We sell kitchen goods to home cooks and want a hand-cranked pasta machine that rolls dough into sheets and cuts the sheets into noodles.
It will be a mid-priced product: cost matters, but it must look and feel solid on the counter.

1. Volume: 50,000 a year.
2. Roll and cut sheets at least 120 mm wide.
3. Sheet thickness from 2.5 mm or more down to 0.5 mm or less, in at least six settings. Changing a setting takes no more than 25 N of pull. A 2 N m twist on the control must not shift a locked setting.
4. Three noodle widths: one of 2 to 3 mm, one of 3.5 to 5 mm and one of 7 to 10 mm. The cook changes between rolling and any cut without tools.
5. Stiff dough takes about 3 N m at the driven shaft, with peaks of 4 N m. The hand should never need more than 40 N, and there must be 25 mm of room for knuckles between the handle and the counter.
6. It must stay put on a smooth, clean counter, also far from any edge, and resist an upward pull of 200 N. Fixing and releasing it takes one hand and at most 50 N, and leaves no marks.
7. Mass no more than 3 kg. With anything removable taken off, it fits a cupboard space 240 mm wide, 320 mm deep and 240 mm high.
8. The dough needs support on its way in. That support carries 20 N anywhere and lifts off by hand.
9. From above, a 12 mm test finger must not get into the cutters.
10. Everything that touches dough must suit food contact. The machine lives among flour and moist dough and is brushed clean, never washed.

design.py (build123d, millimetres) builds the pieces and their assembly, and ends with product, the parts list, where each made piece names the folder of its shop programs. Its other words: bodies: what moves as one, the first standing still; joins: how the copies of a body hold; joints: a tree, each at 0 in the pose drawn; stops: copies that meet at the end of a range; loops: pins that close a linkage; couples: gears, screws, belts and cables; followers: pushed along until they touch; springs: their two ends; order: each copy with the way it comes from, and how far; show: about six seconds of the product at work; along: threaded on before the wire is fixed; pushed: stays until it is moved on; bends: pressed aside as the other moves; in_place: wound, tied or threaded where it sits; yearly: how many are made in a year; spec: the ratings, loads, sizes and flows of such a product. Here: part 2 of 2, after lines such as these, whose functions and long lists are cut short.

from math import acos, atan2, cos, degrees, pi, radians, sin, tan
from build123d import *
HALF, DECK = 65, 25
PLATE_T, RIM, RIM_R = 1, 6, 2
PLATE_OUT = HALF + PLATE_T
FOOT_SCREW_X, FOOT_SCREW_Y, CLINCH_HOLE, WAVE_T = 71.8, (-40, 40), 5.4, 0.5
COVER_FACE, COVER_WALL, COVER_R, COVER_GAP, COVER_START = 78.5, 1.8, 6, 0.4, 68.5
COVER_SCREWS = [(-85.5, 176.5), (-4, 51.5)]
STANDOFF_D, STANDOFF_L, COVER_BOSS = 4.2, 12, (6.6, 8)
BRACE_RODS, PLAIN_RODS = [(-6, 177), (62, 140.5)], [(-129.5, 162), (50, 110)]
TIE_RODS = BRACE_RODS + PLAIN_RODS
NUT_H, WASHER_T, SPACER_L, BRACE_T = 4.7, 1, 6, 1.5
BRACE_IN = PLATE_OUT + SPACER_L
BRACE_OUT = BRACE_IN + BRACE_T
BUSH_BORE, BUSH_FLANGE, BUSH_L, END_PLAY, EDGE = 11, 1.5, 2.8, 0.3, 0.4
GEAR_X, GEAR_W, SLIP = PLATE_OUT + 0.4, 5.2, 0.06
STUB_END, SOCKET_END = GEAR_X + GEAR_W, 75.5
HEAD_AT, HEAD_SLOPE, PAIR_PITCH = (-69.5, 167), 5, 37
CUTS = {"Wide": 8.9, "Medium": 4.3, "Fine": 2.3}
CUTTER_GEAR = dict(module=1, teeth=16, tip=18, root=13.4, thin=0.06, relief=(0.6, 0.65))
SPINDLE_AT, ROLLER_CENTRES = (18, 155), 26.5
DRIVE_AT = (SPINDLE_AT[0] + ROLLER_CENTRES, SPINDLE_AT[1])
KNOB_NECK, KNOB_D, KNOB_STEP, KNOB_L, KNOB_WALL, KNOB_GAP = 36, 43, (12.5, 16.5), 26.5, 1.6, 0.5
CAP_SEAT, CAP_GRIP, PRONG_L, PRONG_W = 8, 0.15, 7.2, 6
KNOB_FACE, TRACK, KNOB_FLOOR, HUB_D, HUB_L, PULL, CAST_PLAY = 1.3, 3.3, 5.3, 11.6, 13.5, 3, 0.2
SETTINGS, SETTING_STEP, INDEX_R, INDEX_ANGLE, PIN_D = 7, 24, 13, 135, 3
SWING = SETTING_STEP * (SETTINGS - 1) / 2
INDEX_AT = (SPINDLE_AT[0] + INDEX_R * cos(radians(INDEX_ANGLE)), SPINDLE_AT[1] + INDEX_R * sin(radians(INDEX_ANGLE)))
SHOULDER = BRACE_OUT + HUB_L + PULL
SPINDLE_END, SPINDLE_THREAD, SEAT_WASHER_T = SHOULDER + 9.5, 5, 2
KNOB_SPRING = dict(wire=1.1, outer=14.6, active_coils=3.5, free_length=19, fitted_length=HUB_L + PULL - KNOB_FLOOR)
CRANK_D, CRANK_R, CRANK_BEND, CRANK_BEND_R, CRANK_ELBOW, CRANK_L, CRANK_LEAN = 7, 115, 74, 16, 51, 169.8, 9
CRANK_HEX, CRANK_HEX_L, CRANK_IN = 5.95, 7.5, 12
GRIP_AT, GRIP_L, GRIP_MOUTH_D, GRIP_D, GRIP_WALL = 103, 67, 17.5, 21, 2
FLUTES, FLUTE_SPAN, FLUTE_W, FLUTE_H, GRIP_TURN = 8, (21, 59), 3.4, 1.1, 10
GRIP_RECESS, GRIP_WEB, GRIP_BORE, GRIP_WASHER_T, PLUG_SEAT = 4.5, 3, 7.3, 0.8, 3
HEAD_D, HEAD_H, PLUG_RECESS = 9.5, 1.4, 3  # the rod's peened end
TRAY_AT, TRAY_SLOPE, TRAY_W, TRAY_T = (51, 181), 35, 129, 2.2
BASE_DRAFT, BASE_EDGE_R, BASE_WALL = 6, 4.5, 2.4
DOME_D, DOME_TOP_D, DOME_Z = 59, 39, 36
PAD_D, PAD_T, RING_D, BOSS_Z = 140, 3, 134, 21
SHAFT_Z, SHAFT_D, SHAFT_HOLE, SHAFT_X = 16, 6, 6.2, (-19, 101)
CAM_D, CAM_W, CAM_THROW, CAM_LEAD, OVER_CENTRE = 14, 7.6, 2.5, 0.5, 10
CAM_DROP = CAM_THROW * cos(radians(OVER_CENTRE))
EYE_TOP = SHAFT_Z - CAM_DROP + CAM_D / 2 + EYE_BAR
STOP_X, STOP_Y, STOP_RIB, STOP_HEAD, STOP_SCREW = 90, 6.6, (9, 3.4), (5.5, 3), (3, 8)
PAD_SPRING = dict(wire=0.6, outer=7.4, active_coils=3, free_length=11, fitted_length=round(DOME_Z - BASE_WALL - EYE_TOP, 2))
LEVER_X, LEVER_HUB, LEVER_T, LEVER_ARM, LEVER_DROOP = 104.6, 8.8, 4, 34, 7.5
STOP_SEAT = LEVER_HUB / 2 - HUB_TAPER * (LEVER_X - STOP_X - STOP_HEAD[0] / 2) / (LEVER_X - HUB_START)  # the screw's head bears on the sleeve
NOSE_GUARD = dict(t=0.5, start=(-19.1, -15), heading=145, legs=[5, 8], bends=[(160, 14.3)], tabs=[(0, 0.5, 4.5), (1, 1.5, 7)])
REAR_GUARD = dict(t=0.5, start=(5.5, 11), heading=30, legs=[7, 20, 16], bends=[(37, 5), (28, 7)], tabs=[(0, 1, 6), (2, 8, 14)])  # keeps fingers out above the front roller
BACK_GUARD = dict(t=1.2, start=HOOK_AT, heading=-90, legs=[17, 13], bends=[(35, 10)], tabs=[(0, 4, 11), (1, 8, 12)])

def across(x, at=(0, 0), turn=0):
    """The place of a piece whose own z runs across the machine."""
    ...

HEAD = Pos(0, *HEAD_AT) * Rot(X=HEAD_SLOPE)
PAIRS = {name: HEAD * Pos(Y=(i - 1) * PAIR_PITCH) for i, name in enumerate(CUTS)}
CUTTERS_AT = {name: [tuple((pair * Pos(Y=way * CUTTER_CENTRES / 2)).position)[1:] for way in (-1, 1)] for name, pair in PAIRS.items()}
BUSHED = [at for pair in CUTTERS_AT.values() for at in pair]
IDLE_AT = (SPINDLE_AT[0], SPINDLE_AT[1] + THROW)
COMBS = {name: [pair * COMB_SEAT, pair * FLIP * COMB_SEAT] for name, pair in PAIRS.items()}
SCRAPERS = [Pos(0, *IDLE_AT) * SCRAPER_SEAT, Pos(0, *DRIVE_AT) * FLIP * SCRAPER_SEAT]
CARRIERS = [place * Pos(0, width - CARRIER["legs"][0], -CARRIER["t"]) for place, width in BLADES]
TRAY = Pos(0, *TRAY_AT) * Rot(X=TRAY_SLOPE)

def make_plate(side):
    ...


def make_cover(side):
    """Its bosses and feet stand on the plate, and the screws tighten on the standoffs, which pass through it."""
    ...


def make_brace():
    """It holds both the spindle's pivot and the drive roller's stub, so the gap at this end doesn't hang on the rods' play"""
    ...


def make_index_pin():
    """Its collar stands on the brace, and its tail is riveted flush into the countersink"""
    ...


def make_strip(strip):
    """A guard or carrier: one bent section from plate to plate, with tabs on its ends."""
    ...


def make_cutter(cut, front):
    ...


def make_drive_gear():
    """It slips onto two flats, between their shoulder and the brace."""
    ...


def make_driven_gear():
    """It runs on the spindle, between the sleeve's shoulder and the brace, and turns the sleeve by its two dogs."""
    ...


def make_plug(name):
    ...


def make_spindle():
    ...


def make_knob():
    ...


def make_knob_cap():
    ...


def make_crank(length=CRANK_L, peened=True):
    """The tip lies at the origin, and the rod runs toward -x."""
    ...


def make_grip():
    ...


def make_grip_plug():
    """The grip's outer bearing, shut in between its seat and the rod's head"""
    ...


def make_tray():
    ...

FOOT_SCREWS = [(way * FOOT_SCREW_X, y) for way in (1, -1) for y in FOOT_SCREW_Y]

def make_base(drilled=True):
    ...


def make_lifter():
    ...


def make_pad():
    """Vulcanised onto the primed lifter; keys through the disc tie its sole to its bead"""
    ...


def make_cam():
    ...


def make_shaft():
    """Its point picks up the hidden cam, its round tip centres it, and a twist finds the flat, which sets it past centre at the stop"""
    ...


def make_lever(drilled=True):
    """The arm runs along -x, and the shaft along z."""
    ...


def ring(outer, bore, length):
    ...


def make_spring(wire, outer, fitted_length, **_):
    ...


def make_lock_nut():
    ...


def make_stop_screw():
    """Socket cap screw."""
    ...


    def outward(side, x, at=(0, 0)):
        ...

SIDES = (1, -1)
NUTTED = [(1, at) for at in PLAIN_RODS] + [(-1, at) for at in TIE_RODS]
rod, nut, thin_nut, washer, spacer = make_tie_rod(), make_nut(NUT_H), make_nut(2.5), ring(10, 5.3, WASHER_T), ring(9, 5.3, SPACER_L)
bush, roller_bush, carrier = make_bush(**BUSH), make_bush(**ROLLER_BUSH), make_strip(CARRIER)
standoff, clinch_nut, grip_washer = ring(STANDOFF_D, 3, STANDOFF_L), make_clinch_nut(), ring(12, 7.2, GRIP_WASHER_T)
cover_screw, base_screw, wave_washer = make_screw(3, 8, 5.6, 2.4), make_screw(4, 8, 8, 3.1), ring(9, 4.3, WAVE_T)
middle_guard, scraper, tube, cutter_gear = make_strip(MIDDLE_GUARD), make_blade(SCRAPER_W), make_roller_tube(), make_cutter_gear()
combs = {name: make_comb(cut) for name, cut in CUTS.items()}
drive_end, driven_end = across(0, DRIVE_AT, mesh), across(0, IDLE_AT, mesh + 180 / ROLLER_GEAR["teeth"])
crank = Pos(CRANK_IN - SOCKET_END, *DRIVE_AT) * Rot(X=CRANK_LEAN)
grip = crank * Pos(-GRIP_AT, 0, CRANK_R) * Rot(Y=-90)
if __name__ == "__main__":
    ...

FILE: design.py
    knob = across(BRACE_OUT, SPINDLE_AT)
    assembly = Compound(children=[
        outward(1, HALF) * make_plate(1),  # Right plate-1
        outward(-1, HALF) * make_plate(-1),  # Left plate-1
        outward(1, COVER_START) * make_cover(1),  # Right cover-1
        outward(-1, COVER_START) * make_cover(-1),  # Left cover-1
        *[outward(side, HALF, at) * standoff for side in SIDES for at in COVER_SCREWS],  # Standoff

        *[outward(side, HALF + STANDOFF_L, at) * cover_screw for side in SIDES for at in COVER_SCREWS],  # Cover screw
        *[Pos(*at, DECK + PLATE_T) * clinch_nut for at in FOOT_SCREWS],  # Clinch nut
        *[Pos(*at, BOSS_Z - WAVE_T) * wave_washer for at in FOOT_SCREWS],  # Base washer
        *[Pos(*at, BOSS_Z - WAVE_T) * Rot(X=180) * base_screw for at in FOOT_SCREWS],  # Base screw
        *[across(0, at) * rod for at in TIE_RODS],  # Tie rod
        *[outward(side, PLATE_OUT, at) * washer for side, at in NUTTED],  # Rod washer
        *[outward(side, PLATE_OUT + WASHER_T, at) * nut for side, at in NUTTED],  # Rod nut
        *[across(PLATE_OUT, at) * spacer for at in BRACE_RODS],  # Brace spacer
        across(BRACE_IN) * make_brace(),  # Brace-1
        *[across(BRACE_OUT, at) * thin_nut for at in BRACE_RODS],  # Brace nut
        across(BRACE_IN, INDEX_AT) * make_index_pin(),  # Index pin-1
        *[outward(side, HALF - BUSH_FLANGE, at) * bush for side in SIDES for at in BUSHED],  # Bush
        *[outward(side, HALF - BUSH_FLANGE, DRIVE_AT) * roller_bush for side in SIDES],  # Roller bush
        PAIRS["Wide"] * make_strip(NOSE_GUARD),  # Nose guard-1
        *[PAIRS[name] * middle_guard for name in ("Wide", "Medium")],  # Middle guard
        PAIRS["Fine"] * make_strip(REAR_GUARD),  # Rear guard-1
        TRAY * make_strip(BACK_GUARD),  # Back guard-1
        TRAY * make_tray(),  # Tray-1
        across(0, CUTTERS_AT["Wide"][0]) * make_cutter(CUTS["Wide"], True),  # Wide front cutter-1
        across(0, CUTTERS_AT["Wide"][1]) * make_cutter(CUTS["Wide"], False),  # Wide rear cutter-1
        across(0, CUTTERS_AT["Medium"][0]) * make_cutter(CUTS["Medium"], True),  # Medium front cutter-1
        across(0, CUTTERS_AT["Medium"][1]) * make_cutter(CUTS["Medium"], False),  # Medium rear cutter-1
        across(0, CUTTERS_AT["Fine"][0]) * make_cutter(CUTS["Fine"], True),  # Fine front cutter-1
        across(0, CUTTERS_AT["Fine"][1]) * make_cutter(CUTS["Fine"], False),  # Fine rear cutter-1
        *[across(GEAR_X, at, HEAD_SLOPE + k * 180 / CUTTER_GEAR["teeth"]) * cutter_gear for pair in CUTTERS_AT.values() for k, at in enumerate(pair)],  # Cutter gear
        *[place * combs["Wide"] for place in COMBS["Wide"]],  # Wide comb
        *[place * combs["Medium"] for place in COMBS["Medium"]],  # Medium comb
        *[place * combs["Fine"] for place in COMBS["Fine"]],  # Fine comb
        *[place * scraper for place in SCRAPERS],  # Scraper
        *[place * carrier for place in CARRIERS],  # Carrier
        *[across(0, at) * tube for at in (DRIVE_AT, IDLE_AT)],  # Roller tube
        outward(-1, 0, DRIVE_AT) * Rot(Z=-CRANK_LEAN) * make_plug("Socket plug"),  # Socket plug-1
        drive_end * make_plug("Gear plug"),  # Gear plug-1
        outward(-1, 0, IDLE_AT) * make_plug("Bearing plug"),  # Bearing plug-1
        driven_end * make_plug("Sleeve plug"),  # Sleeve plug-1
        drive_end * Pos(Z=GEAR_X) * make_drive_gear(),  # Drive gear-1
        driven_end * Pos(Z=GEAR_X) * make_driven_gear(),  # Driven gear-1
        across(0, SPINDLE_AT) * make_spindle(),  # Spindle-1
        knob * make_knob(),  # Knob-1
        knob * Pos(Z=KNOB_L - CAP_SEAT) * make_knob_cap(),  # Knob cap-1
        knob * Pos(Z=KNOB_FLOOR) * make_spring(**KNOB_SPRING),  # Knob spring-1
        across(SHOULDER, SPINDLE_AT) * ring(15, 5.3, SEAT_WASHER_T),  # Spring washer-1
        across(SHOULDER + SEAT_WASHER_T, SPINDLE_AT) * make_lock_nut(),  # Knob nut-1
        crank * make_crank(),  # Crank-1
        grip * Rot(Z=GRIP_TURN) * make_grip(),  # Grip-1
        grip * Pos(Z=GRIP_L) * Rot(X=180) * make_grip_plug(),  # Grip plug-1
        *[grip * Pos(Z=z) * grip_washer for z in (GRIP_RECESS - GRIP_WASHER_T - 0.1, GRIP_L - PLUG_RECESS + 0.1)],  # Grip washer
        Pos() * make_base(),  # Base-1
        Pos() * make_pad(),  # Pad-1
        Pos() * make_lifter(),  # Lifter-1
        Pos(Z=EYE_TOP) * make_spring(**PAD_SPRING),  # Pad spring-1
        across(0, (0, SHAFT_Z), -OVER_CENTRE) * make_cam(),  # Cam-1
        across(0, (0, SHAFT_Z), -OVER_CENTRE) * make_shaft(),  # Lever shaft-1
        Pos(STOP_X, STOP_SEAT, SHAFT_Z) * Rot(X=-90) * make_stop_screw(),  # Stop screw-1
        across(LEVER_X, (0, SHAFT_Z), LEVER_DROOP) * make_lever(),  # Lever-1
    ])

PINK = "#f2a0ae plastic"

MADE = {
    ("steel DC01", "chrome"): ["Right plate", "Left plate"],
    ("ABS", PINK): ["Right cover", "Left cover", "Base", "Tray", "Grip", "Grip plug"],  # a food-contact grade
    ("stainless steel 304", "polished stainless steel"): ["Nose guard", "Middle guard", "Rear guard", "Back guard", "Roller tube", "Knob cap"],
    ("stainless steel 304", "stainless steel"): ["Carrier"],
    ("stainless spring steel 301", "stainless steel"): ["Scraper", *[f"{name} comb" for name in CUTS]],
    ("stainless steel 303", "stainless steel"): [*[f"{name} {row} cutter" for name in CUTS for row in ("front", "rear")], "Socket plug", "Gear plug"],
    ("phosphor bronze", "bronze"): ["Bearing plug", "Sleeve plug"],
    ("sintered steel", "steel"): ["Cutter gear", "Drive gear", "Driven gear", "Cam"],
    ("sintered bronze", "bronze"): ["Roller bush"],
    ("free-cutting steel 11SMnPb30", "nickel"): ["Tie rod"],
    ("cold-heading steel C10C", "zinc steel"): ["Index pin"],
    ("steel DC01", "zinc steel"): ["Brace"],
    ("free-cutting steel 11SMnPb30", "zinc steel"): ["Spindle", "Lever shaft"],
    ("steel C45", "chrome"): ["Crank"],
    ("zinc", "chrome"): ["Knob", "Lever"],
    ("aluminium A380", "grey paint"): ["Lifter"],
    ("acetal (POM)", "white plastic"): ["Bush"],
    ("rubber NR", "black rubber"): ["Pad"],
    ("spring steel", "steel"): ["Knob spring", "Pad spring"],
}
BOUGHT = {"Standoff": "STANDOFF M3x12", "Cover screw": "ISO7045 M3x8", "Clinch nut": "CLINCH M4", "Base screw": "ISO7045 M4x8", "Rod nut": "ISO4032 M5",
          "Rod washer": "ISO7089 M5", "Brace nut": "ISO4035 M5", "Knob nut": "ISO7040 M5", "Base washer": "DIN137 M4", "Stop screw": "ISO4762 M3x8"}
pieces = {name: {"folder": name.lower().replace(" ", "_"), "material": material, "finish": finish} for (material, finish), names in MADE.items() for name in names}
for name in ("Scraper", "Knob cap", *[f"{name} comb" for name in CUTS]):
    pieces[name]["flexible"] = True
pieces["Crank"]["set"] = pieces["Index pin"]["set"] = True
pieces |= {name: {"bought": standard} for name, standard in BOUGHT.items()}
pieces |= {name: {"bought": part, "material": "stainless steel 304", "finish": "stainless steel"} for name, part in
           {"Spring washer": "thick washer DIN 7349 5.3 x 15 x 2", "Brace spacer": "round spacer 5.3 x 9 x 6", "Grip washer": "washer 7.2 x 12 x 0.8"}.items()}

X, Z = [1, 0, 0], [0, 0, 1]
LEFT, DOWN = [-1, 0, 0], [0, 0, -1]
CUTTERS = [f"{name} {row} cutter" for name in CUTS for row in ("front", "rear")]
BLADE_COPIES = [f"{name}-{k}" for name in (*[f"{cut} comb" for cut in CUTS], "Scraper") for k in (1, 2)]


def copies(name, first, last):
    return [f"{name}-{k}" for k in range(first, last + 1)]


def put(names, way=None, travel=30):
    return {"put": [names] if isinstance(names, str) else names, **({"from": way, "travel": travel} if way else {})}


def group(name, *steps):
    return {"group": name, "steps": list(steps)}


def hinge(name, at, on="frame", **more):
    return {"name": name, "type": "hinge", "on": on, "moves": name, "at": [0, *at], "axis": X, **more}


def slide(name, on, at, axis, travel, **more):
    return {"name": name, "type": "slide", "on": on, "moves": name, "at": at, "axis": axis, "range": [0, travel], **more}


def way(place, *vector):
    return list((place * Pos(*vector)).position - place.position)


product = {
    "name": "Pasta machine", "yearly": 50000, "pieces": pieces,
    "spec": {
        "grams": 3000,
        "work": [{"drive": "lever", "by": "hand", "out": "lifter", "travel": 4.9, "newtons": 450}],  # the vacuum's pull on the pad
        "loads": [{"joint": "drive roller", "newton_metres": 3}, {"on": "Tray-1", "newtons": 20, "way": DOWN}],
    },

    "bodies": {
        "frame": ["Base-1"],
        "drive roller": ["Roller tube-1", "Socket plug-1", "Gear plug-1", "Drive gear-1"],
        "crank": ["Crank-1"],
        "grip": ["Grip-1", "Grip plug-1", "Grip washer-1", "Grip washer-2"],  # the washers turn freely between grip and rod
        "setting": ["Spindle-1", "Spring washer-1", "Knob nut-1", "Knob spring-1"],
        "knob": ["Knob-1", "Knob cap-1"],
        "driven roller": ["Roller tube-2", "Bearing plug-1", "Sleeve plug-1", "Driven gear-1"],
        **{name.lower(): [f"{name}-1", f"Cutter gear-{k + 1}"] for k, name in enumerate(CUTTERS)},
        "lever": ["Lever-1", "Lever shaft-1", "Cam-1", "Stop screw-1"],
        # Only the pad's middle rises: its rim stays on the counter, where the base's ring squeezes it by about 15%
        "lifter": ["Lifter-1", "Pad-1"],
        "tray": ["Tray-1"],
    },
    "joins": [
        # A bush is also shut in by its flange; standoffs and nuts are clinched; cutter gears and roller plugs sit on knurls.
        *[[part, f"{side} plate-1", "press"] for k, side in enumerate(("Right", "Left")) for name, count in (("Bush", 6), ("Roller bush", 1), ("Standoff", 2), ("Clinch nut", 2))
          for part in copies(name, k * count + 1, (k + 1) * count)],
        *[[f"Cutter gear-{k + 1}", f"{name}-1", "press"] for k, name in enumerate(CUTTERS)],
        *[[blade, f"Carrier-{k + 1}", "weld"] for k, blade in enumerate(BLADE_COPIES)],  # ten resistance spot welds each
        ["Socket plug-1", "Roller tube-1", "press"], ["Gear plug-1", "Roller tube-1", "press"], ["Grip plug-1", "Grip-1", "press"],
        ["Index pin-1", "Brace-1", "stake"], ["Knob cap-1", "Knob-1", "press"],  # the cap holds by the spring of its four prongs
        ["Bearing plug-1", "Roller tube-2", "press"], ["Sleeve plug-1", "Roller tube-2", "press"], ["Pad-1", "Lifter-1", "overmould"],
    ],
    "joints": [
        hinge("drive roller", DRIVE_AT, holds_by="hand"),
        slide("crank", "drive roller", [-SOCKET_END, *DRIVE_AT], LEFT, CRANK_IN + 2, comes_out=True),
        hinge("grip", (DRIVE_AT[0] - CRANK_R * sin(radians(CRANK_LEAN)), DRIVE_AT[1] + CRANK_R * cos(radians(CRANK_LEAN))), "crank"),
        hinge("setting", SPINDLE_AT, range=[-SWING, SWING], after={"knob": PULL}, holds_by=["Index pin-1", "Knob-1"]),
        slide("knob", "setting", [BRACE_OUT, *SPINDLE_AT], X, PULL),
        hinge("driven roller", IDLE_AT, "setting"),
        *[hinge(name.lower(), at) for name, at in zip(CUTTERS, BUSHED)],
        hinge("lever", (0, SHAFT_Z), range=[-180, 0]),
        slide("lifter", "frame", [0, 0, SHAFT_Z], Z, 2 * CAM_THROW),
        slide("tray", "frame", [0, *TRAY_AT], way(TRAY, *Z), 30, loose=True),
    ],
    "stops": [
        *[{"joint": "setting", "at": end, "between": ["Knob-1", "Index pin-1"]} for end in (-SWING, SWING)],
        {"joint": "knob", "at": 0, "between": ["Knob-1", "Brace-1"]}, {"joint": "knob", "at": PULL, "between": ["Knob-1", "Spring washer-1"]},
        *[{"joint": "lever", "at": end, "between": ["Stop screw-1", "Base-1"]} for end in (-180, 0)],
    ],
    "couples": [
        *[{"follows": CUTTERS[k].lower(), "drive": CUTTERS[k + 1].lower(), "ratio": -1, "between": [f"Cutter gear-{k + 1}", f"Cutter gear-{k + 2}"]} for k in (0, 2, 4)],
    ],
    "loops": [{"between": ["lifter", "lever"], "type": "slot", "at": [0, -CAM_THROW * sin(radians(OVER_CENTRE)), SHAFT_Z - CAM_DROP], "axis": X, "along": [0, 1, 0]}],
    "followers": [{"joint": "driven roller", "between": ["Driven gear-1", "Drive gear-1"], "pushed": True}],
    "bends": [["Scraper-1", "Roller tube-2"], ["Scraper-2", "Roller tube-1"], ["Pad-1", "Base-1"],
              *[[f"{name} comb-{k}", f"{name} {row} cutter-1"] for name in CUTS for k, row in ((1, "front"), (2, "rear"))]],
    "springs": [
        {"copy": "Knob spring-1", "from": ["knob", [BRACE_OUT + KNOB_FLOOR, *SPINDLE_AT]], "to": ["setting", [SHOULDER, *SPINDLE_AT]]},
        {"copy": "Pad spring-1", "from": ["lifter", [0, 0, EYE_TOP]], "to": ["frame", [0, 0, DOME_Z - BASE_WALL]]},
    ],
    "order": [
        put("Left plate-1"), put([*copies("Bush", 7, 12), "Roller bush-2"], X), put(copies("Standoff", 3, 4), X), put(copies("Clinch nut", 3, 4), Z, 8),
        put(copies("Tie rod", 1, 4), X), put(copies("Rod washer", 3, 6), LEFT), put(copies("Rod nut", 3, 6), LEFT),
        *[group(f"blade {k + 1}", put(f"Carrier-{k + 1}"), put(blade, way(CARRIERS[k], *Z))) for k, blade in enumerate(BLADE_COPIES)],
        *[step for i, name in enumerate(CUTS) for step in (
            group(name, put(f"{name} front cutter-1"), put(f"{name} rear cutter-1", way(HEAD, 0, 1, 0)),
                  *[put(f"@blade {2 * i + k + 1}", way(place, 0, 1, 0)) for k, place in enumerate(COMBS[name])]),
            put(f"@{name}", X, 180))],
        # Each roller is ground once both its plugs are in
        group("drive roller", put("Roller tube-1"), put("Socket plug-1", LEFT), put("Gear plug-1", X)), put("@drive roller", X, 180),
        group("driven roller", put("Roller tube-2"), put("Bearing plug-1", LEFT), put("Sleeve plug-1", X), put("Spindle-1", X, 180)), put("@driven roller", X, 180),
        put("@blade 7", X, 180), put("@blade 8", X, 180), put(["Nose guard-1", "Middle guard-1", "Middle guard-2", "Rear guard-1", "Back guard-1"], X, 180),
        group("right plate", put("Right plate-1"), put([*copies("Bush", 1, 6), "Roller bush-1"], LEFT), put(copies("Standoff", 1, 2), LEFT),
              put(copies("Clinch nut", 1, 2), Z, 8)),
        # The right plate meets the spindle and rods first, then the journals, and last the tapered tabs
        put("@right plate", X, 50), put([*copies("Rod washer", 1, 2), *copies("Brace spacer", 1, 2)], X), put(copies("Rod nut", 1, 2), X),
        put(["Drive gear-1", "Cutter gear-1", "Cutter gear-3", "Cutter gear-5"], X), put(["Driven gear-1", "Cutter gear-2", "Cutter gear-4", "Cutter gear-6"], X, 40),
        group("brace", put("Brace-1"), put("Index pin-1", X)), put("@brace", X, 40), put(copies("Brace nut", 1, 2), X),
        put("Right cover-1", X, 40), put("Left cover-1", LEFT), put(copies("Cover screw", 1, 2), X), put(copies("Cover screw", 3, 4), LEFT),
        put("Knob-1", X, 40), put("Knob spring-1", X), put("Spring washer-1", X), put("Knob nut-1", X), put("Knob cap-1", X),
        put("Base-1", DOWN), put(copies("Base washer", 1, 4), DOWN, 40), put(copies("Base screw", 1, 4), DOWN, 40), put("Pad spring-1", DOWN, 40),
        # The cam is laid in the eye lobe down, as its weight keeps it: wherever it slides, its hole stays within reach of the shaft's point
        group("pad", put("Lifter-1"), {"put": ["Pad-1"], "in_place": "poured"}, put("Cam-1", X, 20)), put("@pad", DOWN, 40),
        # The stop screw is reached from below, outside the pad; with it out, shaft and pad come out again
        group("lever", put("Lever shaft-1"), put("Lever-1", X)), put("@lever", X, 130), {"put": ["Stop screw-1"], "path": [[0, 9, 0], [0, 0, -20]]},
        put("Tray-1", way(TRAY, *Z), 40),
        # The ears are pinched before the grip goes on, and only the head is set after it
        group("crank", put("Grip-1"), put("Grip plug-1", LEFT), put("Grip washer-1", X), put("Grip washer-2", LEFT), put("Crank-1", X, 80)),
        put("@crank", LEFT),
    ],
    "show": [
        {"move": {"lever": -180}, "seconds": 1.2},
        {"move": {"knob": PULL}, "seconds": 0.3}, {"move": {"setting": -2 * SETTING_STEP}, "seconds": 0.7}, {"move": {"knob": 0}, "seconds": 0.3},
        {"move": {"drive roller": 1080}, "seconds": 3.5, "steady": True},
    ],
}
